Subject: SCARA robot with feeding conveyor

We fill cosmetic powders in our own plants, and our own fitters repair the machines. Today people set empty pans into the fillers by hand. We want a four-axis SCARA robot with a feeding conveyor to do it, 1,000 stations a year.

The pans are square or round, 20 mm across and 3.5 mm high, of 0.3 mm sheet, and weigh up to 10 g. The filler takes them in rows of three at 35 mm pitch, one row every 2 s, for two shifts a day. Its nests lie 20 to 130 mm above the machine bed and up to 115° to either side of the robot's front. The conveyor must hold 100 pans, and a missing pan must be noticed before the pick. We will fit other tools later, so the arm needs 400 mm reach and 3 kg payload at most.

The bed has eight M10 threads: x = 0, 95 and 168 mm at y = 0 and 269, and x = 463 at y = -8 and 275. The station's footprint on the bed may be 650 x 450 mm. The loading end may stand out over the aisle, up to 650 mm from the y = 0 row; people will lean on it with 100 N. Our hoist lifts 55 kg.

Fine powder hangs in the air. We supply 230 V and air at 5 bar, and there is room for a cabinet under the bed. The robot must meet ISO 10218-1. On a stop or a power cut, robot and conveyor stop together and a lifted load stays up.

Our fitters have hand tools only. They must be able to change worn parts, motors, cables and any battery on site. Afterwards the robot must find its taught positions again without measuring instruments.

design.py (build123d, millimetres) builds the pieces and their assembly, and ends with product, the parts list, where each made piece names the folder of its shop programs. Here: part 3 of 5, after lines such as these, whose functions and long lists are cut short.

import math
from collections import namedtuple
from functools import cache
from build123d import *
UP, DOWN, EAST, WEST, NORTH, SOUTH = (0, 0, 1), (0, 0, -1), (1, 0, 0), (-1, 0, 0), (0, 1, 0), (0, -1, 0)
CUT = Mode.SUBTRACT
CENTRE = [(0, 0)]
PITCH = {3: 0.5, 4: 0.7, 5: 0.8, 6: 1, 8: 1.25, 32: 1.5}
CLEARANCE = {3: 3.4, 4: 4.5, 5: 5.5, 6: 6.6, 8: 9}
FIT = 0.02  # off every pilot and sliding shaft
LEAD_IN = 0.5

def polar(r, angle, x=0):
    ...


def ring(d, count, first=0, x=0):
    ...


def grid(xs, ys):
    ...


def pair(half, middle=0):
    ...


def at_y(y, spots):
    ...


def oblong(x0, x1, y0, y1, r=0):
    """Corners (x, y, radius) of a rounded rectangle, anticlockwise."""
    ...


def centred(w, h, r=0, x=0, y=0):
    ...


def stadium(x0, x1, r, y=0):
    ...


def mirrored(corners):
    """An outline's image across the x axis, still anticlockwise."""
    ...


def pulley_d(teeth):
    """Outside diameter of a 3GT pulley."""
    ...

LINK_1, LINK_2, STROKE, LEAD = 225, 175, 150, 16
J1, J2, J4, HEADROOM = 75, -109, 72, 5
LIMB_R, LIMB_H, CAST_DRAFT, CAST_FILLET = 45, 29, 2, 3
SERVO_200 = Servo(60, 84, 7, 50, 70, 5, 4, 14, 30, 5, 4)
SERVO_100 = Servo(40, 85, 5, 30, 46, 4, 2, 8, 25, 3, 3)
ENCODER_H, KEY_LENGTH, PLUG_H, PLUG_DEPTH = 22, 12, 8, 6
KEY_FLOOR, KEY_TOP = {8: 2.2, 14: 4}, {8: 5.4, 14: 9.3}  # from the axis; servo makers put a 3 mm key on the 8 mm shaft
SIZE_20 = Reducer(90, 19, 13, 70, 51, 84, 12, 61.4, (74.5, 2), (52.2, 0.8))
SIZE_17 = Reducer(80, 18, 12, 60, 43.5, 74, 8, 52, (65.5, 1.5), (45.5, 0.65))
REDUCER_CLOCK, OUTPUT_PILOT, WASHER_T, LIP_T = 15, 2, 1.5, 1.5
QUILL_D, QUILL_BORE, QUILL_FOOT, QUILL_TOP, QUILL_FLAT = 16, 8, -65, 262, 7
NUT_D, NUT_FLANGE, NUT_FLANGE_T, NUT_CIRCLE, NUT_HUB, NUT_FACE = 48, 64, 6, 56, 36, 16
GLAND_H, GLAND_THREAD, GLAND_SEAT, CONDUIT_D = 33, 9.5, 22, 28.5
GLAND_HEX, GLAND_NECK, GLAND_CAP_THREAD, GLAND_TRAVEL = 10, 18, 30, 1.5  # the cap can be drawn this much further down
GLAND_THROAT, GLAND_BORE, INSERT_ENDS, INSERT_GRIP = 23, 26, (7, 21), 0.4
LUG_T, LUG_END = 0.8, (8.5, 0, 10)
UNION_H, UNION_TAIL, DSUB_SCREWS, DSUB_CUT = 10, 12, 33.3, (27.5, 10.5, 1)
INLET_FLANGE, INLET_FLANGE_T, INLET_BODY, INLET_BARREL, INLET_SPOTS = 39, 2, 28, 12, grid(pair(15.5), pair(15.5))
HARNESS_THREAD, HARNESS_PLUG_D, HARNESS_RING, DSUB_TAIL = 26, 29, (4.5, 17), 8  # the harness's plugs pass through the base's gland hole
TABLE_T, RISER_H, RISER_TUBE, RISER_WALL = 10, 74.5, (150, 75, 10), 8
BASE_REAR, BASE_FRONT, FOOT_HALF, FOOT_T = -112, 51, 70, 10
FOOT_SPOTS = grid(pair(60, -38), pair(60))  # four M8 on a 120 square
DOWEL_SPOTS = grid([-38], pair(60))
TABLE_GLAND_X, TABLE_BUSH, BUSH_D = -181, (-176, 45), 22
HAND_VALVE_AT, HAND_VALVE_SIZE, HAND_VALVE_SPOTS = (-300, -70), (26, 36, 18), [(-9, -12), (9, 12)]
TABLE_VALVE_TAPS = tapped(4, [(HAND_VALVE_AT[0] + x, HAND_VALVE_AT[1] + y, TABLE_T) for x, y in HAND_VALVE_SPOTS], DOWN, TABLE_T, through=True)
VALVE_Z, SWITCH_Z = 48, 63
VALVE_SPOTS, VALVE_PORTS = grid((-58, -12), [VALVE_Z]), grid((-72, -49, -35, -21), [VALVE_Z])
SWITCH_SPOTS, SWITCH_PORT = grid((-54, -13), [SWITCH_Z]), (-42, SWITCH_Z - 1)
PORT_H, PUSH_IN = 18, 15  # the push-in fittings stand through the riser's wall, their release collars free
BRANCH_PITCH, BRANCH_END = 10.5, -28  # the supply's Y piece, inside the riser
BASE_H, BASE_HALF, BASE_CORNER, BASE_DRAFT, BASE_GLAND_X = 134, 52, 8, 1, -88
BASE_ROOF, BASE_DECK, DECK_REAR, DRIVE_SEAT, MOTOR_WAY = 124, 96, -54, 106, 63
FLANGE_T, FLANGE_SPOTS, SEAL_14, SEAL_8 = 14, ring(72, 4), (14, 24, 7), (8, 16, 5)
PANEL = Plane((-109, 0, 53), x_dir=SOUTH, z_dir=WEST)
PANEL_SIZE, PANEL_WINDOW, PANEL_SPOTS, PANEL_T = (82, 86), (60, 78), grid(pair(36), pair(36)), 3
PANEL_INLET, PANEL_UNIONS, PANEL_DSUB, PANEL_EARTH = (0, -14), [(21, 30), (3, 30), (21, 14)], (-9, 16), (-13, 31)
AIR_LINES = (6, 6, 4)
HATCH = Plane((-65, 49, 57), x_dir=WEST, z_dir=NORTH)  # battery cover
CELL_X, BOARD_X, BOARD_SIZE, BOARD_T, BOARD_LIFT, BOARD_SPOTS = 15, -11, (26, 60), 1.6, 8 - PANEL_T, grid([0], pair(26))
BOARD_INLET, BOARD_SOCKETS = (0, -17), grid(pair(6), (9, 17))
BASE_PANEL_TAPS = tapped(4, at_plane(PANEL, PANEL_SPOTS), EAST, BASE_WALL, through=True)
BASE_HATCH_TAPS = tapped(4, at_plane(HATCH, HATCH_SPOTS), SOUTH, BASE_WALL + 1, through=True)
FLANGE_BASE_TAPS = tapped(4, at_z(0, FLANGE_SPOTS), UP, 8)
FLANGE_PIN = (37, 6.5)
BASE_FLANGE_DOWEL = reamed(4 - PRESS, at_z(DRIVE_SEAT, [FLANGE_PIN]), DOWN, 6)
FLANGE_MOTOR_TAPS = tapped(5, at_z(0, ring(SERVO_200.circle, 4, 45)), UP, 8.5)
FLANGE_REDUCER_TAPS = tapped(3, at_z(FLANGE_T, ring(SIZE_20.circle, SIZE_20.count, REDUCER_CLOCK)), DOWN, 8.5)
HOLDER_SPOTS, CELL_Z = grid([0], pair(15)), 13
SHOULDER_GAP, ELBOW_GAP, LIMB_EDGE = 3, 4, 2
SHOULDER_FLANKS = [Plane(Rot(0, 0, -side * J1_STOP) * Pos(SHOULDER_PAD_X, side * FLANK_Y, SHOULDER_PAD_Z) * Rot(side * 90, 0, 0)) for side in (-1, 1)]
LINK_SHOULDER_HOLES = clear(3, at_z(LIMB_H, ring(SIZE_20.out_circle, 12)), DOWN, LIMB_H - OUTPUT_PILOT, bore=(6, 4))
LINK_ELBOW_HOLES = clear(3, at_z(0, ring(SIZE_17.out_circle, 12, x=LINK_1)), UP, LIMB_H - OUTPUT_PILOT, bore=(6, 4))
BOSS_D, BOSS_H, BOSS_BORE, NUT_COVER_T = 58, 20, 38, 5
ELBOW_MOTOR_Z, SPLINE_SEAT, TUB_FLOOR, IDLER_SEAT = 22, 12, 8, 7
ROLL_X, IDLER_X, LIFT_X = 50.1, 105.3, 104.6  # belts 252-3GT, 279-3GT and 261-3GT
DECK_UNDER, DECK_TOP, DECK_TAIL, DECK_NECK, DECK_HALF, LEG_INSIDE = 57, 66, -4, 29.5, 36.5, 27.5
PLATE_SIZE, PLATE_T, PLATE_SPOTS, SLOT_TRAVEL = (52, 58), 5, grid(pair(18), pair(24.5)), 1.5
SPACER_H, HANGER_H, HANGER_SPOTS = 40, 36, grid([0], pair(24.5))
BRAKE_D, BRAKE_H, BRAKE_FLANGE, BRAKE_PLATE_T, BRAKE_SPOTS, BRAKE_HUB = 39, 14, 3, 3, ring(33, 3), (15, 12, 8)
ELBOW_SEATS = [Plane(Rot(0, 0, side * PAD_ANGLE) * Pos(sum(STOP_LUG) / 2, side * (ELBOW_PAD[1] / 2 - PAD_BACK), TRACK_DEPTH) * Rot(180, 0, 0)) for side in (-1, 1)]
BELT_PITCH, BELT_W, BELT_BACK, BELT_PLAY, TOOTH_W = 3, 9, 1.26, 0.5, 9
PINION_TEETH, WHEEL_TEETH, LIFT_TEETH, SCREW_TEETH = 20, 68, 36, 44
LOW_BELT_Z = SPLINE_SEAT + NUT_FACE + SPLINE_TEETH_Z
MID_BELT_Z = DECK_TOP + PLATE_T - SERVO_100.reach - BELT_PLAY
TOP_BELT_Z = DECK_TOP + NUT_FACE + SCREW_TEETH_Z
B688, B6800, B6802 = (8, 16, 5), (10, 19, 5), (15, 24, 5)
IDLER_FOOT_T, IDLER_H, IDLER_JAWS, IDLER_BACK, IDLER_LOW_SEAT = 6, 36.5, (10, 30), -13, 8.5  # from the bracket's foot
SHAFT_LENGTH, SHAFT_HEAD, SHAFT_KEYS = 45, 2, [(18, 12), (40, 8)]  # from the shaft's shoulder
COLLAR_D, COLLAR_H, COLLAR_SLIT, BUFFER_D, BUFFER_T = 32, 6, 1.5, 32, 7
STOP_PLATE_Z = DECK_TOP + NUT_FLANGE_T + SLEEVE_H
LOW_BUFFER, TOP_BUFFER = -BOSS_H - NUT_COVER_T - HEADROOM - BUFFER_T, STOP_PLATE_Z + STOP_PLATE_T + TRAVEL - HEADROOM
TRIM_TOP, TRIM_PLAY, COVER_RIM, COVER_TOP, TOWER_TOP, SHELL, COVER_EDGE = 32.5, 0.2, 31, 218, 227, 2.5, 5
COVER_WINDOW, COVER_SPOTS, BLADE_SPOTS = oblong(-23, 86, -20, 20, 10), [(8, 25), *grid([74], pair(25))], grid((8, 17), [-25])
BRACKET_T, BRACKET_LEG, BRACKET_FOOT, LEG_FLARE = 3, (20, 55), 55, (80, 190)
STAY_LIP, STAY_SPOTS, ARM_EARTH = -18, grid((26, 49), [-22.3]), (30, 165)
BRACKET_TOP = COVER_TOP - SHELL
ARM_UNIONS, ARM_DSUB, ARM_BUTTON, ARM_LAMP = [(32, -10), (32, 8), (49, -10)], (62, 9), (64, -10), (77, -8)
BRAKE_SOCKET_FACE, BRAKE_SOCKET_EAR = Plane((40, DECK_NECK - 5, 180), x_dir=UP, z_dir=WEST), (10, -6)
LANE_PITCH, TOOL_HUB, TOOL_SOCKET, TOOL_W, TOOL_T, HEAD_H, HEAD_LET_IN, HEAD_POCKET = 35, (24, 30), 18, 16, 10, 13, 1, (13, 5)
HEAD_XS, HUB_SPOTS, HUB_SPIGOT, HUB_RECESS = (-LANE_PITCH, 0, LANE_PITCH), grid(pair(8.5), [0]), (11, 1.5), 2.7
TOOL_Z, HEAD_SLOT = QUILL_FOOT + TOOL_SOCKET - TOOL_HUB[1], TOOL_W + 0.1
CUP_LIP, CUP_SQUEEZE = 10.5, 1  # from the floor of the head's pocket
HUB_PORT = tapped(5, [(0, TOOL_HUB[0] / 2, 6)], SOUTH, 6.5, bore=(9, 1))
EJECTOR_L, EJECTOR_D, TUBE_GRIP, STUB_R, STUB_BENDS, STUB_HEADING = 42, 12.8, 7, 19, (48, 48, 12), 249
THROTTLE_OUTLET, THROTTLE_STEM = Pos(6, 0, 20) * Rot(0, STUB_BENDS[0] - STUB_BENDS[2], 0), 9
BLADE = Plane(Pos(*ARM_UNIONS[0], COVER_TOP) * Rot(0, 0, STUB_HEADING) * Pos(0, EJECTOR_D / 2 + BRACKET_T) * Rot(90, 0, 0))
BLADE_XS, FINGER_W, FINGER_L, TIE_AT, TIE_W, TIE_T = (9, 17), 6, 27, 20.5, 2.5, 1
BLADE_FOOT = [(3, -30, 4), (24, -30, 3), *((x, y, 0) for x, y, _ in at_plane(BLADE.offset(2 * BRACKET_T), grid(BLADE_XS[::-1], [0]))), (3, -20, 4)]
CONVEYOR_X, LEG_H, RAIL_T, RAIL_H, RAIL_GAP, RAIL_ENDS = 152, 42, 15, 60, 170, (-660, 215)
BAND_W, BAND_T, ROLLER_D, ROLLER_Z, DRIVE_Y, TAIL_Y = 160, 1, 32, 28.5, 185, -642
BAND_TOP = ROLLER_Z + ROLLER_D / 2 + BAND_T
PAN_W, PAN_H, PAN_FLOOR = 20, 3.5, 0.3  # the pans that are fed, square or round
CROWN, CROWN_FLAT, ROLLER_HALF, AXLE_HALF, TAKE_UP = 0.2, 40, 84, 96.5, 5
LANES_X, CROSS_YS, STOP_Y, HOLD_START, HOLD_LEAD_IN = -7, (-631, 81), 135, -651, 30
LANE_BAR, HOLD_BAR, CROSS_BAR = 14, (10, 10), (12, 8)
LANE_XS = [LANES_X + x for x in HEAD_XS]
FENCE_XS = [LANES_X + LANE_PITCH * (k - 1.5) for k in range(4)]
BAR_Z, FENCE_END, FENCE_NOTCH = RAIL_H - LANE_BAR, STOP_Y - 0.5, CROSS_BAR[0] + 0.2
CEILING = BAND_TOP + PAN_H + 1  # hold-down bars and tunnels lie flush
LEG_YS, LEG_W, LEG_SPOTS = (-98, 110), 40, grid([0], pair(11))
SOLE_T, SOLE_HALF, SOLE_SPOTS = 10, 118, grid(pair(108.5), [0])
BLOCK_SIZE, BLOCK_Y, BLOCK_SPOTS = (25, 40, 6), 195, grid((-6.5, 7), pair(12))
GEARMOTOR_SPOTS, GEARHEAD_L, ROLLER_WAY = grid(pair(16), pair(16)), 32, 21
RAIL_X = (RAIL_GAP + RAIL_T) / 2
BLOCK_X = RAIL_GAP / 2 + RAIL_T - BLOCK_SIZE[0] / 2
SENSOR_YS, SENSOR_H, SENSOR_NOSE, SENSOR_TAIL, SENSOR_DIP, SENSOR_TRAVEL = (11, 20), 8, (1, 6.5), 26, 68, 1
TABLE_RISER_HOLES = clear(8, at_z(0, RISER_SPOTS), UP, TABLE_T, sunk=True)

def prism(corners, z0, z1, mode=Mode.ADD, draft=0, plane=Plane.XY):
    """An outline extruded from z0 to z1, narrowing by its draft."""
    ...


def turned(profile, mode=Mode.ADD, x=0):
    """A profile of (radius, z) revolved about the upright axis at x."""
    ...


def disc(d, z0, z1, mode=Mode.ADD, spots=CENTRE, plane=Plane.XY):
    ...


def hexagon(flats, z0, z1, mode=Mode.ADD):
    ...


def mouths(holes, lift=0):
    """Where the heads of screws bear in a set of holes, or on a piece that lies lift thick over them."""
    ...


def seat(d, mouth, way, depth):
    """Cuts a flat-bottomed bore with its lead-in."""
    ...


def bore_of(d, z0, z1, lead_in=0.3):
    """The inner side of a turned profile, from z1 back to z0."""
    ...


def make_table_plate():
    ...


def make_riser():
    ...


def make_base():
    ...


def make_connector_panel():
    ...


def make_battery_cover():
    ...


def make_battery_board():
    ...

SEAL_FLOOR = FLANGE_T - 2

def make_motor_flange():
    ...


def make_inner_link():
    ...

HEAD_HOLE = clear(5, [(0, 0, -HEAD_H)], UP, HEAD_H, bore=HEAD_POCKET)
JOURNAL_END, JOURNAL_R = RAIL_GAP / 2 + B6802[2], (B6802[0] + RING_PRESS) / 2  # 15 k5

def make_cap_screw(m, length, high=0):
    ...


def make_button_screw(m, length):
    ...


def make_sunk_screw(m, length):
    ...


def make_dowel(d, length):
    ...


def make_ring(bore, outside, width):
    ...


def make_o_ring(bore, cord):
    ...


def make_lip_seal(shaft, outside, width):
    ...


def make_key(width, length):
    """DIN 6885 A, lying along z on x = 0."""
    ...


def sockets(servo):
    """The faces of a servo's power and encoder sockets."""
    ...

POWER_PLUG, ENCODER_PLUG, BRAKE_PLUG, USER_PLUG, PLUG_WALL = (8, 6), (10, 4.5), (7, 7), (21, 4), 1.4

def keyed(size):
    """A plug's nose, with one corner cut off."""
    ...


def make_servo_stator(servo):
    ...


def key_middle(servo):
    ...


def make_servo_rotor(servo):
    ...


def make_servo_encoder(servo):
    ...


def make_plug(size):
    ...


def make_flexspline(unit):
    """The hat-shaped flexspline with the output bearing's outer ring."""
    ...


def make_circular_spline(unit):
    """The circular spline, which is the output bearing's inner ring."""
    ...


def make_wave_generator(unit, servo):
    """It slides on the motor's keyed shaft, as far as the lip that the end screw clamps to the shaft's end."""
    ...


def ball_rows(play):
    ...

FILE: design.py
def make_nut_bearing():
    r, rows = (NUT_D - FIT) / 2, ball_rows(0.03)
    with BuildPart() as bearing:
        turned([(rows[0][0], -15), (r - LEAD_IN, -15), (r, LEAD_IN - 15), (r, 0), (NUT_FLANGE / 2, 0), (NUT_FLANGE / 2, NUT_FLANGE_T), (rows[0][0], NUT_FLANGE_T), *rows[::-1]])
        disc(CLEARANCE[4], 0, NUT_FLANGE_T, CUT, ring(NUT_CIRCLE, 6, 30))
    return bearing.part


def make_quill_nut(length, spots, tracks=()):
    r, tail = (NUT_HUB - FIT) / 2, NUT_FACE - length
    with BuildPart() as nut:
        turned([(15.5, tail), (15.5, -15), (r, -15), *ball_rows(0), (r, NUT_FACE - LEAD_IN), (r - LEAD_IN, NUT_FACE), *bore_of(QUILL_D + 2 * FIT, tail, NUT_FACE)])
        disc(4, NUT_FACE - 7, NUT_FACE, CUT, spots)
        if tracks:
            disc(2.44, tail + 2, NUT_FACE - 2, spots=tracks)
    return nut.part


def make_brake_body():
    with BuildPart() as brake:
        disc(BRAKE_D, 0, BRAKE_H)
        disc(BRAKE_HUB[0] + 2, 0, BRAKE_H, CUT)
        disc(25, 9.4, 12.1, CUT)
        disc(CLEARANCE[3], 0, BRAKE_H, CUT, BRAKE_SPOTS)
        disc(7, BRAKE_FLANGE, BRAKE_H, CUT, BRAKE_SPOTS)
    return brake.part


def make_brake_disc():
    with BuildPart() as rotor:
        disc(24, 9.5, 12)
        with BuildSketch():
            Circle(BRAKE_HUB[0] / 2 + 0.05)
            Rectangle(BRAKE_D, BRAKE_HUB[1] + 0.1, mode=Mode.INTERSECT)
        extrude(amount=BRAKE_H, mode=CUT)
    return rotor.part


def make_belt(d0, d1, centres, back=BELT_BACK, width=BELT_W):
    """An endless belt round wheels at the origin and along x."""
    angle = math.degrees(math.acos((d0 - d1) / 2 / centres))
    with BuildPart() as belt:
        with BuildSketch():
            for grow, mode in ((back, Mode.ADD), (0, CUT)):
                r0, r1 = d0 / 2 + grow, d1 / 2 + grow
                with BuildLine():
                    first = ThreePointArc(polar(r0, angle), (-r0, 0), polar(r0, -angle))
                    second = ThreePointArc(polar(r1, -angle, centres), (centres + r1, 0), polar(r1, angle, centres))
                    Line(first @ 1, second @ 0)
                    Line(second @ 1, first @ 0)
                make_face(mode=mode)
        extrude(amount=width)
    return belt.part


def gearmotor_shaft(play=0):
    return [(0, -12 - play), (7 + play, -12 - play), (7 + play, play - 6), (4 - FIT + play, play - 6), (4 - FIT + play, 30.5), (3.5 + play, 31), (0, 31)]


def make_gearmotor():
    with BuildPart() as motor:
        prism(centred(42, 42, 4), -GEARHEAD_L, 0)
        disc(36, -92, -GEARHEAD_L)
        disc(ROLLER_WAY - 0.1, 0, 2)
        disc(CLEARANCE[3], -GEARHEAD_L, 0, CUT, GEARMOTOR_SPOTS)
        turned(gearmotor_shaft(0.03), CUT)
    return motor.part


def make_gearmotor_shaft():
    with BuildPart() as shaft:
        turned(gearmotor_shaft())
        prism(oblong(-4, 4, 3.5, 5), 16, 31, CUT)
    return shaft.part


# ---------------------------------------------------------------- bought fittings, air and electrics

GLAND_CONE = (GLAND_BORE - GLAND_THROAT) / 2


def make_gland():
    """Body of a conduit gland with strain relief, M32 x 1.5; the insert stands on its cone."""
    throat, bore, neck = GLAND_THROAT / 2, GLAND_BORE / 2, GLAND_CAP_THREAD / 2
    with BuildPart() as gland:
        hexagon(30.5, 2.5, GLAND_HEX)
        disc(33.5, 2.5, GLAND_HEX, Mode.INTERSECT)
        turned([(0, -GLAND_THREAD), (15.3, -GLAND_THREAD), (16, 0.7 - GLAND_THREAD), (16, 0), (17.5, 0), (17.5, 2.5), (neck, 2.5), (neck, GLAND_NECK - LEAD_IN),
                (neck - LEAD_IN, GLAND_NECK), (0, GLAND_NECK)])
        turned([(0, -GLAND_THREAD), (throat + 1.5, -GLAND_THREAD), (throat, 3 - GLAND_THREAD), (throat, INSERT_ENDS[0]), (bore, INSERT_ENDS[0] + GLAND_CONE),
                (bore, GLAND_NECK - LEAD_IN), (bore + LEAD_IN, GLAND_NECK), (0, GLAND_NECK)], CUT)
    return gland.part


def make_gland_cap():
    """Its compression nut: a second cone squeezes the insert, and the conduit swivels in the ring on top."""
    low, roof, throat, neck = GLAND_HEX + GLAND_TRAVEL, GLAND_NECK + GLAND_TRAVEL, GLAND_THROAT / 2, GLAND_CAP_THREAD / 2
    with BuildPart() as cap:
        turned([(neck, low), (16.5, low), (17, low + 0.5), (17, 19), (17.5, 20), (17.5, 25), (16.7, 25.3), (16.7, 26), (17.5, 26.3), (17.5, GLAND_H - 3), (16.5, GLAND_H),
                (15.3, GLAND_H), (14.5, GLAND_H - 3), (14.5, GLAND_SEAT), (throat, GLAND_SEAT), (throat, INSERT_ENDS[1]), (GLAND_BORE / 2, roof), (neck, roof)])
        disc(3, low, 18, CUT, ring(36, 12))  # flutes for the hand
    return cap.part


def make_robot_socket():
    """Flanged feed-through between the robot cable and the harness, with a key at each end."""
    with BuildPart() as inlet:
        prism(centred(INLET_FLANGE, INLET_FLANGE, 4), 0, INLET_FLANGE_T)
        disc(INLET_BODY, -PANEL_T, 0)
        disc(HARNESS_THREAD, -GLAND_THREAD, -PANEL_T)
        seat(22, (0, 0, -GLAND_THREAD), UP, 6)
        prism(oblong(-1.5, 1.5, 9.5, 12), 1 - GLAND_THREAD, -PANEL_T)
        disc(32, INLET_FLANGE_T, INLET_BARREL)
        seat(26, (0, 0, INLET_BARREL), DOWN, 9)
        prism(oblong(-1.5, 1.5, 11.5, 14), INLET_FLANGE_T, INLET_BARREL - 1)
        disc(CLEARANCE[3], 0, INLET_FLANGE_T, CUT, INLET_SPOTS)
    return inlet.part


def make_robot_plug():
    """Its free half: a keyed nose, the coupling nut, and a backshell that takes the conduit."""
    with BuildPart() as plug:
        turned([(0, 3.5), (12.4, 3.5), (12.9, 4), (12.9, INLET_BARREL), (16, INLET_BARREL), (16, 4), (18.5, 4), (18.5, 21), (17, 22), (17, GLAND_H - 1), (16.5, GLAND_H),
                (15.3, GLAND_H), (14.5, GLAND_H - 6), (14.5, GLAND_SEAT), (0, GLAND_SEAT)])
        prism(oblong(-1.6, 1.6, 11.4, 14), 0, INLET_BARREL, CUT)
    return plug.part

def make_harness_plug():
    """The harness's end in the base: a keyed nose inside its coupling nut"""
    (mouth, back), r, big = HARNESS_RING, HARNESS_THREAD / 2, HARNESS_PLUG_D / 2
    with BuildPart() as plug:
        turned([(0, -4), (10.4, -4), (10.9, -mouth), (10.9, -GLAND_THREAD), (r, -GLAND_THREAD), (r, -mouth), (big, -mouth), (big, 1 - back), (big - 1, -back), (0, -back)])
        prism(oblong(-1.6, 1.6, 9.4, 12), -GLAND_THREAD, 0, CUT)
    return plug.part


def make_brake_socket():
    with BuildPart() as housing:
        prism(centred(12, 10, 1), -12, 0)
        prism(oblong(4, BRAKE_SOCKET_EAR[0] + 4, 3, 5), -11, -1)
        prism(keyed(BRAKE_PLUG), -PLUG_DEPTH, 0, CUT)
        disc(CLEARANCE[3], -5, 0, CUT, [BRAKE_SOCKET_EAR], Plane.XZ)
    return housing.part


def make_locknut(d, flats, high):
    with BuildPart() as nut:
        hexagon(flats, -high, 0)
        disc(d, -high, 0, CUT)
    return nut.part


def make_union(tube):
    """Push-in bulkhead union."""
    with BuildPart() as union:
        disc(tube + 6, -UNION_TAIL, 0)
        hexagon(tube + 8, 0, 4)
        disc(tube + 4, 4, UNION_H)
        disc(tube - 1.5, -UNION_TAIL, UNION_H, CUT)
        disc(tube, UNION_H - TUBE_GRIP, UNION_H, CUT)
        disc(tube, -UNION_TAIL, TUBE_GRIP - UNION_TAIL, CUT)
    return union.part


def stub_end(bend):
    """Where a bent stub of tube enters the next fitting."""
    return Pos(STUB_R, 0, 0) * Rot(0, bend, 0) * Pos(-STUB_R, 0, 19 - STUB_R * math.radians(bend))


def make_stub(tube, bend):
    end = stub_end(bend)
    with BuildPart() as stub:
        with BuildLine(Plane.XZ):
            Line((0, -TUBE_GRIP), (0, 0))
            arc = JernArc((0, 0), (0, 1), STUB_R, -bend)
            tip = (end * Pos(0, 0, TUBE_GRIP)).position
            Line(arc @ 1, (tip.X, tip.Z))
        with BuildSketch(Plane.XY.offset(-TUBE_GRIP)):
            Circle(tube / 2 + 0.05)
            Circle(tube / 3, mode=CUT)
        sweep()
    return stub.part


def make_ejector():
    """In-line vacuum ejector: air in below, vacuum above, each behind its release collar; exhaust at the side."""
    end = [(5.5, 0), (5.5, 2), (4.2, 2), (4.2, 3), (5.5, 3), (5.5, 6), (EJECTOR_D / 2, 7)]
    with BuildPart() as ejector:
        turned([*end, *((r, EJECTOR_L - z) for r, z in end[::-1]), (2, EJECTOR_L), (2, EJECTOR_L - TUBE_GRIP), (1, EJECTOR_L - TUBE_GRIP), (1, TUBE_GRIP), (3, TUBE_GRIP), (3, 0)])
        disc(2, 0, EJECTOR_D, CUT, [(0, 28)], Plane.YZ)
    return ejector.part


def blade_side():
    """The stay's blade above its bend, with a finger along the first ejector and one along the third."""
    (rear, front), ahead = BLADE_XS, Vector(polar(1, 90 - STUB_BENDS[0]))
    corners = [(rear, 2 * BRACKET_T, 0), (front, 2 * BRACKET_T, 0)]
    for ejector, back in ((EJECTORS[0], front), (EJECTORS[2], rear)):
        mouth = BLADE.to_local_coords((ARM.inverse() * ejector).position)
        under, over = (mouth + polar(side, 180 - STUB_BENDS[0]) for side in pair(FINGER_W / 2))
        points = (under + ahead * ((front - under.X) / ahead.X), under + ahead * FINGER_L, over + ahead * FINGER_L, over + ahead * ((back - over.X) / ahead.X))
        corners += [(point.X, point.Y, BRACKET_T / 2) for point in points]
    return corners


def make_ejector_stay():
    """It stands in front of the conduit and carries the ejectors, so that their tubes carry only air"""
    t, section = BRACKET_T, Plane(BLADE.origin, x_dir=BLADE.z_dir, z_dir=-BLADE.x_dir)
    with BuildPart() as stay:
        prism(BLADE_FOOT, COVER_TOP, COVER_TOP + t)
        prism([(0, 0, 2 * t), (2 * t, 0, 0), (2 * t, t, 0), (t, t, t), (t, 2 * t, 0), (0, 2 * t, 0)], -BLADE_XS[1], -BLADE_XS[0], plane=section)
        prism(blade_side(), 0, t, plane=BLADE)
        disc(CLEARANCE[3], COVER_TOP, COVER_TOP + t, CUT, BLADE_SPOTS)
    return stay.part


def make_cable_tie(*ejectors):
    """A tie drawn tight round a finger of the stay, which lies toward +y, and round ejectors."""
    face = EJECTOR_D / 2 + BRACKET_T
    rounds = [(Vector(x, face - 0.35), 0.5) for x in pair(0.35 - FINGER_W / 2)]
    rounds += [(Vector(*tuple((ejectors[-1].inverse() * place).position)[:2]), EJECTOR_D / 2) for place in ejectors]
    outward = [(b - a).normalized().rotate(Axis.Z, -math.degrees(math.acos((r - s) / (b - a).length))) for (a, r), (b, s) in zip(rounds, rounds[1:] + rounds[:1])]
    with BuildPart() as tie:
        with BuildSketch():
            for grow, mode in ((TIE_T, Mode.ADD), (0, CUT)):
                with BuildLine():
                    arcs = [TangentArc(centre + before * (r + grow), centre + after * (r + grow), tangent=before.rotate(Axis.Z, 90))
                            for (centre, r), before, after in zip(rounds, outward[-1:] + outward, outward)]
                    for arc, following in zip(arcs, arcs[1:] + arcs[:1]):
                        Line(arc @ 1, following @ 0)
                make_face(mode=mode)
        extrude(amount=TIE_W / 2, both=True)
        prism(oblong(-2.2, 2.2, face + TIE_T / 2, face + 4, 0.5), -2.2, 2.2)
    return tie.part


def make_flow_control():
    with BuildPart() as throttle:
        turned([(0, 0), (5, 0), (6, 5), (6, 29), (2.5, 30), (2.5, 34), (3.5, 34), (3.5, 40), (0, 40)])
        hexagon(7, 30.5, 32.5)
        disc(9, -7, 6, plane=Plane(THROTTLE_OUTLET))
        disc(6, 6, THROTTLE_STEM + TUBE_GRIP, plane=Plane(THROTTLE_OUTLET))
        disc(4, 0, TUBE_GRIP, CUT)
        disc(2.5, 0, THROTTLE_OUTLET.position.Z + 1, CUT)
        disc(2.4, -10, THROTTLE_STEM + TUBE_GRIP, CUT, plane=Plane(THROTTLE_OUTLET))
    return throttle.part


def make_straight_fitting():
    with BuildPart() as fitting:
        disc(5, -3.5, 0)
        hexagon(8, 0, 6)
        disc(7.5, 6, 13)
        disc(2, -3.5, 13, CUT)
        disc(4, 13 - TUBE_GRIP, 13, CUT)
    return fitting.part


def make_elbow_fitting():
    branch = Plane((0, 0, 7), z_dir=SOUTH)
    with BuildPart() as fitting:
        disc(5, -3.5, 0)
        disc(8, 0, 11)
        hexagon(7, 11, 14)
        disc(7.5, 0, 13, plane=branch)
        disc(2, -3.5, 8.5, CUT)
        disc(1.8, 0, 13, CUT, plane=branch)
        disc(4, 13 - TUBE_GRIP, 13, CUT, plane=branch)
    return fitting.part


def make_cup_stem():
    with BuildPart() as stem:
        turned([(1, -12), (2.5, -12), (2.5, 0), (4.5, 0), (4.5, 1.5), (2.5, 1.5), (2.5, 4), (1, 4)])
        hexagon(2.5, 0, 4, CUT)
    return stem.part


def make_cup():
    """Clear bellows cup, which reaches the pan's floor with the head still above its rim"""
    with BuildPart() as cup:
        turned([(2.5, 1.5), (4, 1.5), (4, 4), (6, 5.8), (4, 8), (6, CUP_LIP - 0.3), (6, CUP_LIP), (5.3, CUP_LIP), (3, 8), (4.9, 5.8), (2.5, 4.3)])
    return cup.part


def push_in_port(spot, tube, collar):
    disc(collar, -PORT_H, 0, spots=[spot])
    disc(tube, -PORT_H, PUSH_IN - PORT_H, CUT, [spot])
    disc(tube - 2, -PORT_H, 7, CUT, [spot])


def make_valve():
    """3/2 solenoid valve with its coil to the left; it lies on z = 0 with its fittings in that face."""
    with BuildPart() as valve:
        prism(oblong(-63, -7, *pair(9, VALVE_Z), 1), 0, 18)
        prism(oblong(-85, -63, *pair(10, VALVE_Z), 2), 0, 20)
        prism(oblong(-99, -85, *pair(7, VALVE_Z), 2), 3, 17)
        for x in (-49, -28):
            disc(6, 9 - VALVE_Z, 17 - VALVE_Z, spots=[(x, 10)], plane=Plane.XZ)
        disc(CLEARANCE[3], 0, 18, CUT, VALVE_SPOTS)
        for spot, tube in zip(VALVE_PORTS, (*AIR_LINES, 6)):
            push_in_port(spot, tube, tube + 4)
            disc(2.4, -VALVE_Z - 5, -VALVE_Z, CUT, [(spot[0], 5)], Plane.XZ)
        disc(3, VALVE_PORTS[0][0] - 2, VALVE_PORTS[-1][0] + 2, CUT, [(VALVE_Z + 5, 5)], Plane.YZ)
    return valve.part


def make_hand_valve():
    """3/2 hand valve on z = 0: air flows along y, and leaves by the vent at its side when the knob shuts off the supply."""
    wide, long, high = HAND_VALVE_SIZE
    with BuildPart() as valve:
        prism(centred(wide, long, 1), 0, high)
        disc(14, high, high + 10)
        disc(10, -24, 24, spots=[(0, high / 2)], plane=Plane.XZ)
        disc(4, -24, 24, CUT, [(0, high / 2)], Plane.XZ)
        for end in (-24, 24 - PUSH_IN):
            disc(6, end, end + PUSH_IN, CUT, [(0, high / 2)], Plane.XZ)
        disc(2.5, 5, wide / 2, CUT, [(0, high / 2)], Plane.YZ)
        disc(CLEARANCE[4], 0, high, CUT, HAND_VALVE_SPOTS)
    return valve.part


def make_pressure_switch():
    with BuildPart() as switch:
        prism(oblong(-59, -8, *pair(5.5, SWITCH_Z), 1.5), 0, 10)
        disc(CLEARANCE[3], 0, 10, CUT, SWITCH_SPOTS)
        push_in_port(SWITCH_PORT, 4, 7.5)
    return switch.part


def make_supply_branch():
    """Plug-in Y piece: its stem feeds the valve, its small socket the pressure switch."""
    with BuildPart() as branch:
        prism(stadium(0, BRANCH_PITCH, 5.5), BRANCH_END, -4)
        disc(6, -4, PUSH_IN)
        for x, tube in ((0, 6), (BRANCH_PITCH, 4)):
            disc(tube, BRANCH_END, BRANCH_END + PUSH_IN, CUT, [(x, 0)])
            disc(tube - 2, BRANCH_END, -9 if x else PUSH_IN, CUT, [(x, 0)])
        prism(stadium(0, BRANCH_PITCH, 1.5), -10, -7, CUT)
    return branch.part


def make_earth_lug():
    x, _, top = LUG_END
    with BuildPart() as lug:
        prism([(-4, -4, 4), (x + 2, -4, 2), (x + 2, 4, 2), (-4, 4, 4)], 0, LUG_T)
        disc(4, LUG_T, top, spots=[(x - 0.1, 0)])
        disc(2.8, 3, top, CUT, [(x, 0)])
        disc(4.3, 0, LUG_T, CUT)
    return lug.part


def make_cable_insert(leads):
    """Slit rubber insert between a gland's two cones; it is too large for its room, and its holes too small for the leads (d, spot)."""
    with BuildPart() as insert:
        disc(GLAND_BORE + INSERT_GRIP, *INSERT_ENDS)
        chamfer(insert.edges().filter_by(GeomType.CIRCLE), GLAND_CONE)
        for d, spot in leads:
            disc(d - INSERT_GRIP, *INSERT_ENDS, CUT, [spot])
    return insert.part


def make_dsub():
    shell = [(-11.6, -4, 2), (11.6, -4, 2), (13, 4, 2), (-13, 4, 2)]
    with BuildPart() as dsub:
        prism(centred(39, 12.5, 1), 0, 1)
        disc(3.2, 0, 1, CUT, grid(pair(DSUB_SCREWS / 2), [0]))
        prism(shell, 1, 6)
        prism(centred(DSUB_CUT[0] - 0.5, DSUB_CUT[1] - 0.5, 1), -DSUB_TAIL, 0)
        prism(mirrored(keyed(USER_PLUG)), -DSUB_TAIL, PLUG_DEPTH - DSUB_TAIL, CUT)
        disc(1, 2, 6, CUT, [(1.37 * k, 1.42 if k % 2 else -1.42) for k in range(-7, 8)])
    return dsub.part


def make_panel_button(high):
    """8 mm panel button or lamp."""
    with BuildPart() as button:
        turned([(0, -11), (4, -11), (4, 0), (5, 0), (5, 2), (3.2, 2), (3.2, high - 1), (2.2, high), (0, high)])
    return button.part


def make_cell_holder():
    with BuildPart() as holder:
        prism(centred(17, 54.3, 1), 0, CELL_Z + 3)
        prism(centred(14.3, 50.3), 2, CELL_Z + 3, CUT)
        for y in (-22, 0, 22):
            prism(centred(17, 3, y=y), 2, CELL_Z + 3)
        disc(14.3, -25.15, 25.15, CUT, [(0, CELL_Z)], Plane.XZ)
        disc(CLEARANCE[3], 0, 2, CUT, HOLDER_SPOTS)
    return holder.part


def make_cell():
    with BuildPart() as cell:
        turned([(0, 0), (6.75, 0), (7.15, 0.5), (7.15, 48.6), (6.75, 49.1), (2.55, 49.1), (2.55, 50.3), (0, 50.3)])
    return cell.part


def make_cable_bush():
    with BuildPart() as bush:
        turned([(9.5, -8), (BUSH_D / 2 - 0.4, -8), (BUSH_D / 2 + 0.4, -6), (BUSH_D / 2 + 0.4, 0), (13, 0), (12.5, 2), (10.5, 2), (9.5, 1)])
    return bush.part


def make_lane_sensor():
    """A photoelectric sensor with its lens under its nose; slots set its spot along the lane."""
    tip, heel = SENSOR_NOSE
    with BuildPart() as sensor:
        prism([(heel, 0, 0), (SENSOR_TAIL, 0, 0), (SENSOR_TAIL, SENSOR_H, 1), (tip, SENSOR_H, 1), (tip, (heel - tip) / math.tan(math.radians(SENSOR_DIP)), 0)], -5, 5, plane=Plane.YZ)
        for y in SENSOR_YS:
            for d, floor in ((CLEARANCE[3], 0), (6, SENSOR_H - 3.5)):
                prism(centred(d, d + 2 * SENSOR_TRAVEL, d / 2, y=y), floor, SENSOR_H, CUT)
    return sensor.part


# ---------------------------------------------------------------- places

def up(z, x=0, y=0):
    return Pos(x, y, z)


FLIP = Rot(180, 0, 0)
HAND_VALVE = up(TABLE_T, *HAND_VALVE_AT)
RISER = up(TABLE_T)
RISER_SIDE = RISER * Plane.XZ.offset(RISER_TUBE[0] / 2).location
BRANCH = RISER_SIDE * up(-PORT_H, *VALVE_PORTS[-1])
BASE = up(TABLE_T + RISER_H)
REAR, SIDE = BASE * PANEL.location, BASE * HATCH.location
BOARD = SIDE * up(-BOARD_LIFT, BOARD_X) * FLIP
HOLDER = SIDE * up(0, CELL_X) * FLIP
MOTOR_1 = BASE * up(DRIVE_SEAT)
REDUCER_1 = MOTOR_1 * up(FLANGE_T)
LINK = BASE * up(BASE_H + SHOULDER_GAP) * Rot(0, 0, J1)
ARM = LINK * up(LIMB_H + ELBOW_GAP, LINK_1) * Rot(0, 0, J2)
SHOULDER_BUFFERS, ELBOW_BUFFERS = [LINK * plane.location for plane in SHOULDER_FLANKS], [ARM * plane.location for plane in ELBOW_SEATS]
MOTOR_2 = ARM * up(ELBOW_MOTOR_Z) * FLIP
REDUCER_2 = ARM * up(SIZE_17.ring) * FLIP
PLATE_3, PLATE_4 = ARM * up(DECK_TOP + SPACER_H, LIFT_X), ARM * up(DECK_TOP, ROLL_X)
MOTOR_3, MOTOR_4 = (plate * up(PLATE_T) * FLIP for plate in (PLATE_3, PLATE_4))
ARM_MOTORS = (MOTOR_2, MOTOR_3, MOTOR_4)
BRAKE = PLATE_3 * up(-HANGER_H)
IDLER = ARM * up(IDLER_SEAT, IDLER_X)
SHAFT = IDLER * up(IDLER_LOW_SEAT - B688[2])
IDLER_BEARINGS = (SHAFT, IDLER * up(IDLER_H - B688[2]))
NUT_SEATS = (ARM * up(SPLINE_SEAT, LINK_2), ARM * up(DECK_TOP, LINK_2))
SPLINE_NUT, SCREW_NUT = (place * Rot(0, 0, J4) for place in NUT_SEATS)
NUT_COVER = ARM * up(-BOSS_H, LINK_2)
QUILL = ARM * up(0, LINK_2) * Rot(0, 0, J4)
STOP_PLATE = ARM * up(STOP_PLATE_Z, LINK_2)
COLLARS = (QUILL * up(LOW_BUFFER - COLLAR_H), QUILL * up(TOP_BUFFER + BUFFER_T))
TOOL = QUILL * up(TOOL_Z)
HEADS = [TOOL * up(HEAD_LET_IN - TOOL_T, x) for x in HEAD_XS]
CUPS = [head * mouths(HEAD_HOLE)[0] for head in HEADS]
TOOL_FITTINGS = [TOOL * up(0, x) for x in HEAD_XS[::2]]
TOOL_ELBOW = TOOL * Pos(HUB_PORT.spots[0]) * Rot(-90, 0, 0) * up(-HUB_PORT.bore[1])
USER_PANEL = ARM * up(BRACKET_TOP)
GLANDS = [up(TABLE_T, TABLE_GLAND_X), BASE * up(BASE_H, BASE_GLAND_X) * Rot(0, 0, 30), USER_PANEL]
INLET, BRAKE_SOCKET = REAR * up(PANEL_T, *PANEL_INLET), ARM * BRAKE_SOCKET_FACE.location
BASE_PORTS, ARM_PORTS = [REAR * up(PANEL_T, *spot) for spot in PANEL_UNIONS], [USER_PANEL * Pos(*spot) for spot in ARM_UNIONS]
BASE_NUTS, ARM_NUTS = [place * up(-PANEL_T) for place in BASE_PORTS], [place * up(-BRACKET_T) for place in ARM_PORTS]
DSUBS = [REAR * up(PANEL_T, *PANEL_DSUB), USER_PANEL * Pos(*ARM_DSUB)]
USER_PLUGS = [place * up(-DSUB_TAIL) * FLIP for place in DSUBS]
EARTHS = [REAR * Pos(*PANEL_EARTH) * Rot(0, 180, 0), ARM * Plane(at_y(DECK_NECK, [ARM_EARTH])[0], x_dir=WEST, z_dir=SOUTH).location]
BUTTON, LAMP = USER_PANEL * Pos(*ARM_BUTTON), USER_PANEL * Pos(*ARM_LAMP)
STUBS = [place * up(UNION_H) * Rot(0, 0, STUB_HEADING) for place in ARM_PORTS]
STUB_ENDS = [place * stub_end(bend) for place, bend in zip(STUBS, STUB_BENDS)]
EJECTORS = [*STUB_ENDS[:2], STUB_ENDS[2] * THROTTLE_OUTLET * up(THROTTLE_STEM)]
CONVEYOR = up(TABLE_T + SOLE_T + LEG_H, CONVEYOR_X)
SOLES, INFEED = [up(TABLE_T, CONVEYOR_X, y) for y in LEG_YS], CONVEYOR * up(BAR_Z, y=TAIL_Y)
RAILS = {side: CONVEYOR * Pos(side * RAIL_X, 0) for side in (-1, 1)}
DRIVE_ROLLER, TAIL_ROLLER = (CONVEYOR * Plane((0, y, ROLLER_Z), x_dir=NORTH, z_dir=EAST).location for y in (DRIVE_Y, TAIL_Y))
DRIVE_BEARINGS = [DRIVE_ROLLER * up(z) for z in (-JOURNAL_END, RAIL_GAP / 2)]
TAIL_BEARINGS = [TAIL_ROLLER * up(z) for z in (-ROLLER_HALF, ROLLER_HALF - B6800[2])]
GEARMOTOR = DRIVE_ROLLER * up(-RAIL_GAP / 2 - RAIL_T)
CROSS_BARS = [CONVEYOR * up(BAR_Z, y=y) for y in CROSS_YS]
FENCES, HOLD_DOWNS = [CONVEYOR * up(BAR_Z, x) for x in FENCE_XS], [CONVEYOR * up(CEILING, x) for x in LANE_XS]
END_STOP = CONVEYOR * up(BAR_Z, y=STOP_Y)
SENSORS = [END_STOP * up(LANE_BAR, x) for x in LANE_XS]
BLOCKS = [CONVEYOR * up(RAIL_H, side * BLOCK_X, BLOCK_Y) * Rot(0, 0, 90 + 90 * side) for side in (-1, 1)]


def placed(piece, places):
    return [place * piece for place in places]


def screwed(screw, holes, *places, lift=0):
    return [place * mouth * screw for place in places for mouth in mouths(holes, lift)]


def spread(piece, spots, z, *places):
    return [place * up(z, *spot) * piece for place in places for spot in spots]


# ---------------------------------------------------------------- cable ways

def way(body, place, point=(0, 0, 0), heading=UP):
    """A point of a cable's way and its direction, both given in a place's coordinates."""
    start = (place * Pos(point)).position
    return [body, tuple(start), tuple((place * Pos(Vector(point) + Vector(heading).normalized())).position - start)]


def flowing(first, points, last):
    """A way from first to last through points (body, x, y, z), heading evenly between its neighbours at each."""
    spots = [Vector(first[1]), *(Vector(point[1:]) for point in points), Vector(last[1])]
    heads = [((b - a).normalized() * (c - b).length + (c - b).normalized() * (b - a).length).normalized() for a, b, c in zip(spots, spots[1:], spots[2:])]
    return [first, *([point[0], point[1:], tuple(head)] for point, head in zip(points, heads)), last]


def on(body, *points):
    return [(body, *point) for point in points]


WORLD = Location()
FEED = flowing(way("frame", GLANDS[0], (0, 0, GLAND_H)), on("frame", (-202, 0, 88), (-181, 0, 120)), way("frame", INLET, (0, 0, GLAND_H), DOWN))
ARCH = flowing(way("frame", GLANDS[1], (0, 0, GLAND_H)),
               on("frame", (-119, 16, 331)) + on("link", (-171, 55, 474), (-113, 112, 596), (-2, 168, 597)), way("arm", GLANDS[2], (0, 0, GLAND_H), DOWN))
TRUNK = [way("frame", INLET, (0, 0, -HARNESS_RING[1]), DOWN), way("frame", BASE, (-69, 0, 67)), way("frame", GLANDS[1], (0, 0, -GLAND_THREAD)),
         *ARCH, way("arm", GLANDS[2], (0, 0, -GLAND_THREAD), DOWN)]
IN_BASE, BUNDLE_D, LEAD_GAP, ARCH_LAY = 1, 22.6, 0.9, 110
POWER_SLOTS, ENCODER_SLOTS, AIR_SLOTS, USER_SLOT = (9, 0, 4, 5), (1, 2, 6, 7), (9, 1, 8), 3
POWER_D, ENCODER_D, USER_D, BRAKE_LEAD, ARM_EARTH_LEAD, BASE_EARTH_LEAD = 4.5, 4, 5, (3, (0, 0)), (2.5, polar(4, 252)), (2.5, polar(4, 108))
FEED_LEADS = [(11, (0, 5.8)), (10, (0, -5.8))]  # the controller's power and signal cables
SLOT_DS = {**dict.fromkeys(POWER_SLOTS[1:], POWER_D), **dict.fromkeys(ENCODER_SLOTS[1:], ENCODER_D), **dict(zip(AIR_SLOTS, AIR_LINES)), USER_SLOT: USER_D}
SLOT_SHARES = [(d + LEAD_GAP) / (BUNDLE_D - d) for _, d in sorted(SLOT_DS.items())]
# Ten leads lie round the rim of the harness, with equal gaps between them.
SLOTS = [polar((BUNDLE_D - SLOT_DS[k]) / 2, 360 * (sum(SLOT_SHARES[:k]) + (share - SLOT_SHARES[0]) / 2) / sum(SLOT_SHARES)) for k, share in enumerate(SLOT_SHARES)]
ARCH_LEADS = [*((d, SLOTS[slot]) for slot, d in SLOT_DS.items()), BRAKE_LEAD, ARM_EARTH_LEAD]


def strand(spot):
    """The way of the lead at a spot of the harness's section."""
    across, heading, points = Vector(spot), Vector(UP), []
    for body, point, ahead in TRUNK:
        middle = (heading + Vector(ahead)).normalized()
        across, heading = across - middle * (2 * across.dot(middle)), Vector(ahead)
        if [body, point, ahead] in ARCH[1:]:
            across = across.rotate(Axis((0, 0, 0), heading), ARCH_LAY / (len(ARCH) - 1))
        points.append([body, tuple(Vector(point) + across), ahead])
    return points


def across_trunk(k):
    """The harness's section at the k-th point of its way."""
    _, point, heading = TRUNK[k]
    return Plane(point, x_dir=Vector(strand((1, 0))[k][1]) - Vector(point), z_dir=heading).location


def cable(d, through, finish="black rubber"):
    return {"d": d, "finish": finish, "through": through}


def into_plug(body, motor, servo, which):
    return way(body, motor * sockets(servo)[which].location, (0, 0, PLUG_H), DOWN)


def to_bush(x, y):
    return [way("frame", up(TABLE_T, *TABLE_BUSH), (x, y, z), DOWN) for z in (6, -6)]


def motor_leads(which, d, slots):
    """The power (0) or encoder (1) leads of the four motors."""
    elbow_plug = MOTOR_2 * sockets(SERVO_100)[which].location
    return [cable(d, strand(SLOTS[slots[0]])[:IN_BASE] + [into_plug("frame", MOTOR_1, SERVO_200, which)]),
            cable(d, strand(SLOTS[slots[1]]) + [way("arm", elbow_plug, (0, y, PLUG_H / 2), SOUTH) for y in (36, 3.5)]),
            cable(d, strand(SLOTS[slots[2]]) + [into_plug("arm", MOTOR_3, SERVO_100, which)]),
            cable(d, strand(SLOTS[slots[3]]) + [into_plug("arm", MOTOR_4, SERVO_100, which)])]


def conduit(start, through, end):
    return cable(CONDUIT_D, [way(through[0][0], start, (0, 0, GLAND_SEAT)), *through, way(through[-1][0], end, (0, 0, GLAND_SEAT), DOWN)], "black plastic")


def robot_cables():
    """From the controller, side by side through the lower conduit, to the plug on the base."""
    run = [way("frame", GLANDS[0], (0, 0, -5)), *FEED, way("frame", INLET, (0, 0, GLAND_SEAT), DOWN)]
    return [cable(d, [[body, tuple(Vector(point) + spot), heading] for body, point, heading in run]) for d, spot in FEED_LEADS]


def signal_leads():
    """Brake, release button, lamp, user lines, and the encoders' battery, with a loop that lets its cover come off."""
    brake, encoders = strand(BRAKE_LEAD[1]), [strand(SLOTS[slot])[IN_BASE - 1] for slot in ENCODER_SLOTS]
    return [cable(3, brake + [way("arm", BRAKE_SOCKET, (0, 0, PLUG_H), DOWN)]),
            cable(3, [way("arm", BRAKE_SOCKET, (-3, 0, -12), DOWN), way("arm", ARM, (74, 20, 125), DOWN), way("arm", BRAKE, (-15, 12.5, 6), (1, 0, -0.2))]),
            *(cable(2, [way("arm", BRAKE_SOCKET, (x, 0, -12), DOWN), way("arm", place, (0, 0, -11))]) for x, place in ((3.5, BUTTON), (1, LAMP))),
            cable(USER_D, [way("frame", USER_PLUGS[0], (0, 0, PLUG_H)), way("frame", BASE, (-73, 9, 92)), *strand(SLOTS[USER_SLOT])[IN_BASE + 1:],
                           way("arm", ARM, (33, 9, 173), EAST), way("arm", USER_PLUGS[1], (0, 0, PLUG_H), DOWN)], "grey rubber"),
            cable(1.5, [way("frame", HOLDER, (0, -26, CELL_Z + 3)), way("frame", BOARD, (*BOARD_INLET, BOARD_T), DOWN)], "red rubber"),
            *(cable(1.5, [way("frame", BOARD, (x, y, BOARD_T)), way("frame", BASE, (-58 + x / 3, -25, 20 + y), DOWN), way("frame", BASE, (-70 + x / 3, -14, 6 + y), (-0.6, 0.8, 0.2)),
                          [body, point, WEST]], "red rubber") for (x, y), (body, point, _) in zip(BOARD_SOCKETS, encoders))]


def earth_leads():
    return [cable(d, strand(spot)[:end] + [way(body, lug, LUG_END, DOWN)], "#8fbf26 rubber")
            for (d, spot), end, body, lug in zip((BASE_EARTH_LEAD, ARM_EARTH_LEAD), (IN_BASE, None), ("frame", "arm"), EARTHS)]


def station_leads():
    """Gearmotor, lane sensors, valve and pressure switch."""
    return [cable(5, [way("frame", GEARMOTOR, (0, 0, -92), DOWN), way("frame", WORLD, (-135, 120, 60), (-0.6, -0.7, -0.3)), *to_bush(0, 5)]),
            *(cable(3, [*(way("frame", place, (0, y, 3), NORTH) for y in (SENSOR_TAIL, 80)), way("frame", place, (0, 104, -22), DOWN), way("frame", WORLD, (30, 160 - 4 * k, 14), (-1, -0.3, 0)),
                        way("frame", WORLD, (-120, 100 - 4 * k, 18), (-1, -0.7, 0.2)), *to_bush(5, 3 - 3.2 * k)]) for k, place in enumerate(SENSORS)),
            cable(6, [way("frame", RISER_SIDE, (-99, VALVE_Z, 10), (-1, 0.4, 0)), way("frame", WORLD, (-140, -58, 73), (-0.5, 0.85, 0)), *to_bush(-1, -5)], "grey rubber"),
            cable(3, [way("frame", RISER_SIDE, (-59, SWITCH_Z, 5), WEST), way("frame", WORLD, (-112, -84, 75), (-1, 0.2, 0)), way("frame", WORLD, (-145, 20, 42), (-0.4, 1, -0.2)),
                      *to_bush(-5, 1)])]


def air_lines():
    """From the supply to the valve, through the riser and the robot to the ejectors, and from these down to the heads."""
    home = PUSH_IN - 1
    ports = [(x, y, home - PORT_H) for x, y in VALVE_PORTS]
    lines = [cable(6, flowing(way("frame", HAND_VALVE, (0, 23, HAND_VALVE_SIZE[2] / 2), NORTH), on("frame", (-290, 70, 15), (-230, 120, 15), (-160, 95, 29), (-110, 52, 44), (-48, 22, 54)),
                              way("frame", BRANCH, (0, 0, BRANCH_END - 2))) + [way("frame", BRANCH, (0, 0, BRANCH_END + home))]),
             cable(4, [*(way("frame", BRANCH, (BRANCH_PITCH, 0, BRANCH_END + z), DOWN) for z in (home, -2)), way("frame", BRANCH, (-5, 11, BRANCH_END - 20), (-1, 0.35, 0)),
                       *(way("frame", RISER_SIDE, (*SWITCH_PORT, z)) for z in (BRANCH_END - PORT_H, home - PORT_H))])]
    for k, (d, slot) in enumerate(zip(AIR_LINES, AIR_SLOTS)):
        y = -38 + 7 * k
        lines.append(cable(d, [way("frame", RISER_SIDE, ports[k], DOWN), way("frame", RISER_SIDE, (*VALVE_PORTS[k], -PORT_H), DOWN), way("frame", WORLD, (-95, y + 2, 48), (-1, -0.1, -0.15)),
                               way("frame", WORLD, (-140, y, 42), WEST), way("frame", WORLD, (-169, y, 78)), way("frame", WORLD, (-156, y + 4, 132 - 3 * k), (0.45, 0.1, 0.9)),
                               way("frame", BASE_PORTS[k], (0, 0, UNION_H - 2), DOWN)]))
        lines.append(cable(d, [way("frame", BASE_PORTS[k], (0, 0, 2 - UNION_TAIL), DOWN), *strand(SLOTS[slot])[IN_BASE + 1:], way("arm", ARM_PORTS[k], (0, 0, 2 - UNION_TAIL))]))
    # Tubes of 620, 670 and 720 bow out to both sides of the cover; 50 or more stay slack with the lift down and the roll at either end
    loops = ([(37, 145, 546), (68, 106, 564), (112, 58, 555), (147, 16, 521), (188, -26, 428), (207, -14, 331), (208, 34, 262), (186, 78, 226)],
             [(39, 158, 548), (64, 116, 569), (114, 66, 559), (150, 22, 524), (193, -23, 428), (212, -9, 331), (211, 40, 268), (180, 86, 230), (182, 123, 218)],
             [(45, 135, 566), (80, 110, 577), (143, 122, 606), (194, 184, 616), (221, 244, 569), (220, 252, 473), (247, 176, 322), (244, 152, 252)])
    ends = [way("quill", TOOL_FITTINGS[0], (0, 0, 12), DOWN), way("quill", TOOL_ELBOW, (0, -12, 7), NORTH), way("quill", TOOL_FITTINGS[1], (0, 0, 12), DOWN)]
    return lines + [cable(4, flowing(way("arm", ejector, (0, 0, EJECTOR_L - 1)), on("arm", *loop), end), "#e4e4e8 plastic") for ejector, loop, end in zip(EJECTORS, loops, ends)]


def harness():
    return [conduit(GLANDS[0], FEED, INLET), conduit(GLANDS[1], ARCH, GLANDS[2]), *robot_cables(), *motor_leads(0, POWER_D, POWER_SLOTS), *motor_leads(1, ENCODER_D, ENCODER_SLOTS),
            *signal_leads(), *station_leads(), *air_lines(), *earth_leads()]


# ---------------------------------------------------------------- the product's lists

def each(name, count, first=1):
    return [f"{name}-{k}" for k in range(first, first + count)]


def one(*names):
    return [name if name[-1].isdigit() and "-" in name else f"{name}-1" for name in names]


def put(copies, heading=UP, travel=60, place=WORLD):
    return {"put": one(copies) if isinstance(copies, str) and copies[0] != "@" else [copies] if isinstance(copies, str) else copies, "from": way("", place, heading=heading)[2], "travel": travel}


def group(name, first, *steps):
    return {"group": name, "steps": [{"put": first}, *steps]}


def thread(male, d, z0, z1, spots=CENTRE, pitch=0):
    return [{"male": male, "d": d, "pitch": pitch or PITCH[d], "from": [x, y, z0], "to": [x, y, z1]} for x, y in spots]


def made(material, finish, *names):
    return {name: {"folder": name.lower().replace(" ", "_").replace("-", "_"), "material": material, "finish": finish} for name in names}


def bought(what, finish, material, grams, threads=(), **more):
    return {"bought": what, "finish": finish, "material": material, "grams": grams, **({"threads": threads} if threads else {}), **more}


def servo_pieces(name, servo, what, grams):
    return {f"{name} stator": bought(what, "black paint", "aluminium", grams[0]),
            f"{name} rotor": bought(what, "steel", "steel", grams[1], thread(False, servo.end_screw, servo.reach, servo.reach - 10)),
            f"{name} encoder": bought(what, "black plastic", "PA6-GF30", grams[2])}


def reducer_pieces(name, unit, what, grams):
    return {f"{name} flexspline": bought(what, "blackened steel", "steel", grams[0]),
            f"{name} circular spline": bought(what, "blackened steel", "steel", grams[1], thread(False, 3, unit.height, unit.height - 9, ring(unit.out_circle, 12))),
            f"{name} wave generator": bought(what, "steel", "steel", grams[2])}


def hinge(name, parent, moves, place, span=None):
    return {"name": name, "type": "hinge", "on": parent, "moves": moves, "at": way("", place)[1], "axis": way("", place)[2], **({"range": span} if span else {})}


def over_pans():
    """The joints' values that put the three cups over the first pan of each lane."""
    x, y = CONVEYOR_X + LANES_X, STOP_Y - PAN_W / 2
    elbow = -math.degrees(math.acos((x * x + y * y - LINK_1 ** 2 - LINK_2 ** 2) / (2 * LINK_1 * LINK_2)))
    shoulder = math.degrees(math.atan2(y, x) - math.atan2(*polar(LINK_2, elbow, LINK_1)[::-1]))
    return {"shoulder": shoulder - J1, "elbow": elbow - J2, "roll": -shoulder - elbow - J4}


def into_pans():
    """The lift that squeezes the cups on the pans' floors."""
    return (CONVEYOR * up(BAND_TOP + PAN_FLOOR - CUP_SQUEEZE)).position.Z - (CUPS[1] * up(CUP_LIP)).position.Z


def arm_motor(k):
    return [f"Arm motor {part}-{k}" for part in ("stator", "rotor", "encoder")]


if __name__ == "__main__":
    cap, button, sunk = make_cap_screw, make_button_screw, make_sunk_screw
    pinion_d, wheel_d = pulley_d(PINION_TEETH), pulley_d(WHEEL_TEETH)
    motor_key = up(key_middle(SERVO_100), KEY_FLOOR[8])
    shaft_ends = (MOTOR_2 * up(SERVO_100.reach + LIP_T), SHAFT * up(SHAFT_LENGTH + 0.5))

    motor_pulleys = (ARM * up(TOP_BELT_Z + BELT_PLAY, LIFT_X), ARM * up(MID_BELT_Z + BELT_PLAY, ROLL_X))
    idler_pinion = ARM * up(LOW_BELT_Z + TOOTH_W, IDLER_X)
    power_sockets, encoder_sockets = ([motor * sockets(servo)[which].location for motor, servo in ((MOTOR_1, SERVO_200), *((motor, SERVO_100) for motor in ARM_MOTORS))] for which in (0, 1))

    assembly = Compound(children=[
        WORLD * make_table_plate(),  # Table plate-1
        up(TABLE_T, *TABLE_BUSH) * make_cable_bush(),  # Cable bush-1
        HAND_VALVE * make_hand_valve(),  # Hand valve-1
        *screwed(cap(4, 25), TABLE_VALVE_TAPS, WORLD, lift=HAND_VALVE_SIZE[2]),  # Hand valve screw
        RISER * make_riser(),  # Riser-1
        *screwed(sunk(8, 20), TABLE_RISER_HOLES, WORLD),  # Riser screw
        *spread(make_dowel(6, 16), DOWEL_SPOTS, -7, BASE),  # Base dowel
        RISER_SIDE * make_valve(),  # Solenoid valve-1
        *spread(cap(3, 25), VALVE_SPOTS, 18, RISER_SIDE),  # Valve screw
        RISER_SIDE * make_pressure_switch(),  # Pressure switch-1
        *spread(cap(3, 16), SWITCH_SPOTS, 10, RISER_SIDE),  # Switch screw
        BRANCH * make_supply_branch(),  # Supply branch-1

        BASE * make_base(),  # Base-1
        *spread(cap(8, 20), FOOT_SPOTS, FOOT_T, BASE),  # Foot screw
        REAR * make_connector_panel(),  # Connector panel-1
        *screwed(button(4, 8), BASE_PANEL_TAPS, BASE, lift=PANEL_T),  # Panel screw
        SIDE * make_battery_cover(),  # Battery cover-1
        *screwed(button(4, 8), BASE_HATCH_TAPS, BASE, lift=PANEL_T),  # Panel screw
        *spread(make_ring(3, 4.2, 8), BOARD_SPOTS, -8, BOARD),  # Board standoff
        BOARD * make_battery_board(),  # Battery board-1
        *spread(button(3, 6), BOARD_SPOTS, BOARD_T, BOARD),  # Board screw
        HOLDER * make_cell_holder(),  # Cell holder-1
        *spread(button(3, 5), HOLDER_SPOTS, 2, HOLDER),  # Holder screw
        HOLDER * up(CELL_Z, y=25.15) * Rot(90, 0, 0) * make_cell(),  # Lithium cell-1
        *placed(make_gland(), GLANDS),  # Conduit gland
        *placed(make_gland_cap(), GLANDS),  # Gland cap
        GLANDS[2] * up(-BRACKET_T) * make_locknut(32, 38, 6),  # Gland nut-1
        INLET * make_robot_socket(),  # Robot socket-1
        *spread(button(3, 5), INLET_SPOTS, INLET_FLANGE_T, INLET),  # Connector screw
        INLET * make_robot_plug(),  # Robot plug-1
        INLET * make_harness_plug(),  # Harness plug-1
        *placed(make_union(6), BASE_PORTS[:2] + ARM_PORTS[:2]),  # Large union
        *placed(make_locknut(12, 14, 3), BASE_NUTS[:2] + ARM_NUTS[:2]),  # Large union nut
        *placed(make_union(4), (BASE_PORTS[2], ARM_PORTS[2])),  # Small union
        *placed(make_locknut(10, 12, 3), (BASE_NUTS[2], ARM_NUTS[2])),  # Small union nut
        *placed(make_dsub(), DSUBS),  # User socket
        *placed(make_plug(USER_PLUG), USER_PLUGS),  # User plug
        *spread(button(3, 4), grid(pair(DSUB_SCREWS / 2), [0]), 1, *DSUBS),  # Socket screw

        MOTOR_1 * make_motor_flange(),  # Motor flange-1
        *spread(make_dowel(4, 12), [FLANGE_PIN], -BASE_FLANGE_DOWEL.depth, MOTOR_1),  # Flange dowel
        *screwed(cap(4, 16), FLANGE_BASE_TAPS, MOTOR_1, lift=DRIVE_SEAT - BASE_DECK),  # Flange screw
        MOTOR_1 * up(SEAL_FLOOR - SEAL_14[2]) * make_lip_seal(*SEAL_14),  # Shoulder shaft seal-1
        MOTOR_1 * make_servo_stator(SERVO_200),  # Shoulder motor stator-1
        MOTOR_1 * make_servo_rotor(SERVO_200),  # Shoulder motor rotor-1
        MOTOR_1 * make_servo_encoder(SERVO_200),  # Shoulder motor encoder-1
        *screwed(cap(5, 14), FLANGE_MOTOR_TAPS, MOTOR_1, lift=SERVO_200.flange),  # Shoulder motor screw
        MOTOR_1 * up(key_middle(SERVO_200), KEY_FLOOR[14]) * make_key(5, KEY_LENGTH),  # Shoulder key-1
        REDUCER_1 * make_wave_generator(SIZE_20, SERVO_200),  # Shoulder wave generator-1
        MOTOR_1 * up(SERVO_200.reach + LIP_T) * make_ring(4.3, 20, WASHER_T),  # Shoulder end washer-1
        MOTOR_1 * up(SERVO_200.reach + LIP_T + WASHER_T) * cap(4, 10),  # Shoulder end screw-1
        REDUCER_1 * make_flexspline(SIZE_20),  # Shoulder flexspline-1
        REDUCER_1 * Rot(0, 0, J1) * make_circular_spline(SIZE_20),  # Shoulder circular spline-1
        REDUCER_1 * up(0.4 * SIZE_20.seal[1]) * make_o_ring(*SIZE_20.seal),  # Shoulder flange O-ring-1
        REDUCER_1 * up(SIZE_20.height - 0.4 * SIZE_20.out_seal[1]) * make_o_ring(*SIZE_20.out_seal),  # Shoulder output O-ring-1
        *screwed(cap(3, 20), FLANGE_REDUCER_TAPS, MOTOR_1, lift=SIZE_20.ring),  # Shoulder reducer screw

        LINK * make_inner_link(),  # Inner link-1
        *screwed(cap(3, 30), LINK_SHOULDER_HOLES, LINK),  # Link screw
        *screwed(cap(3, 30), LINK_ELBOW_HOLES, LINK),  # Link screw
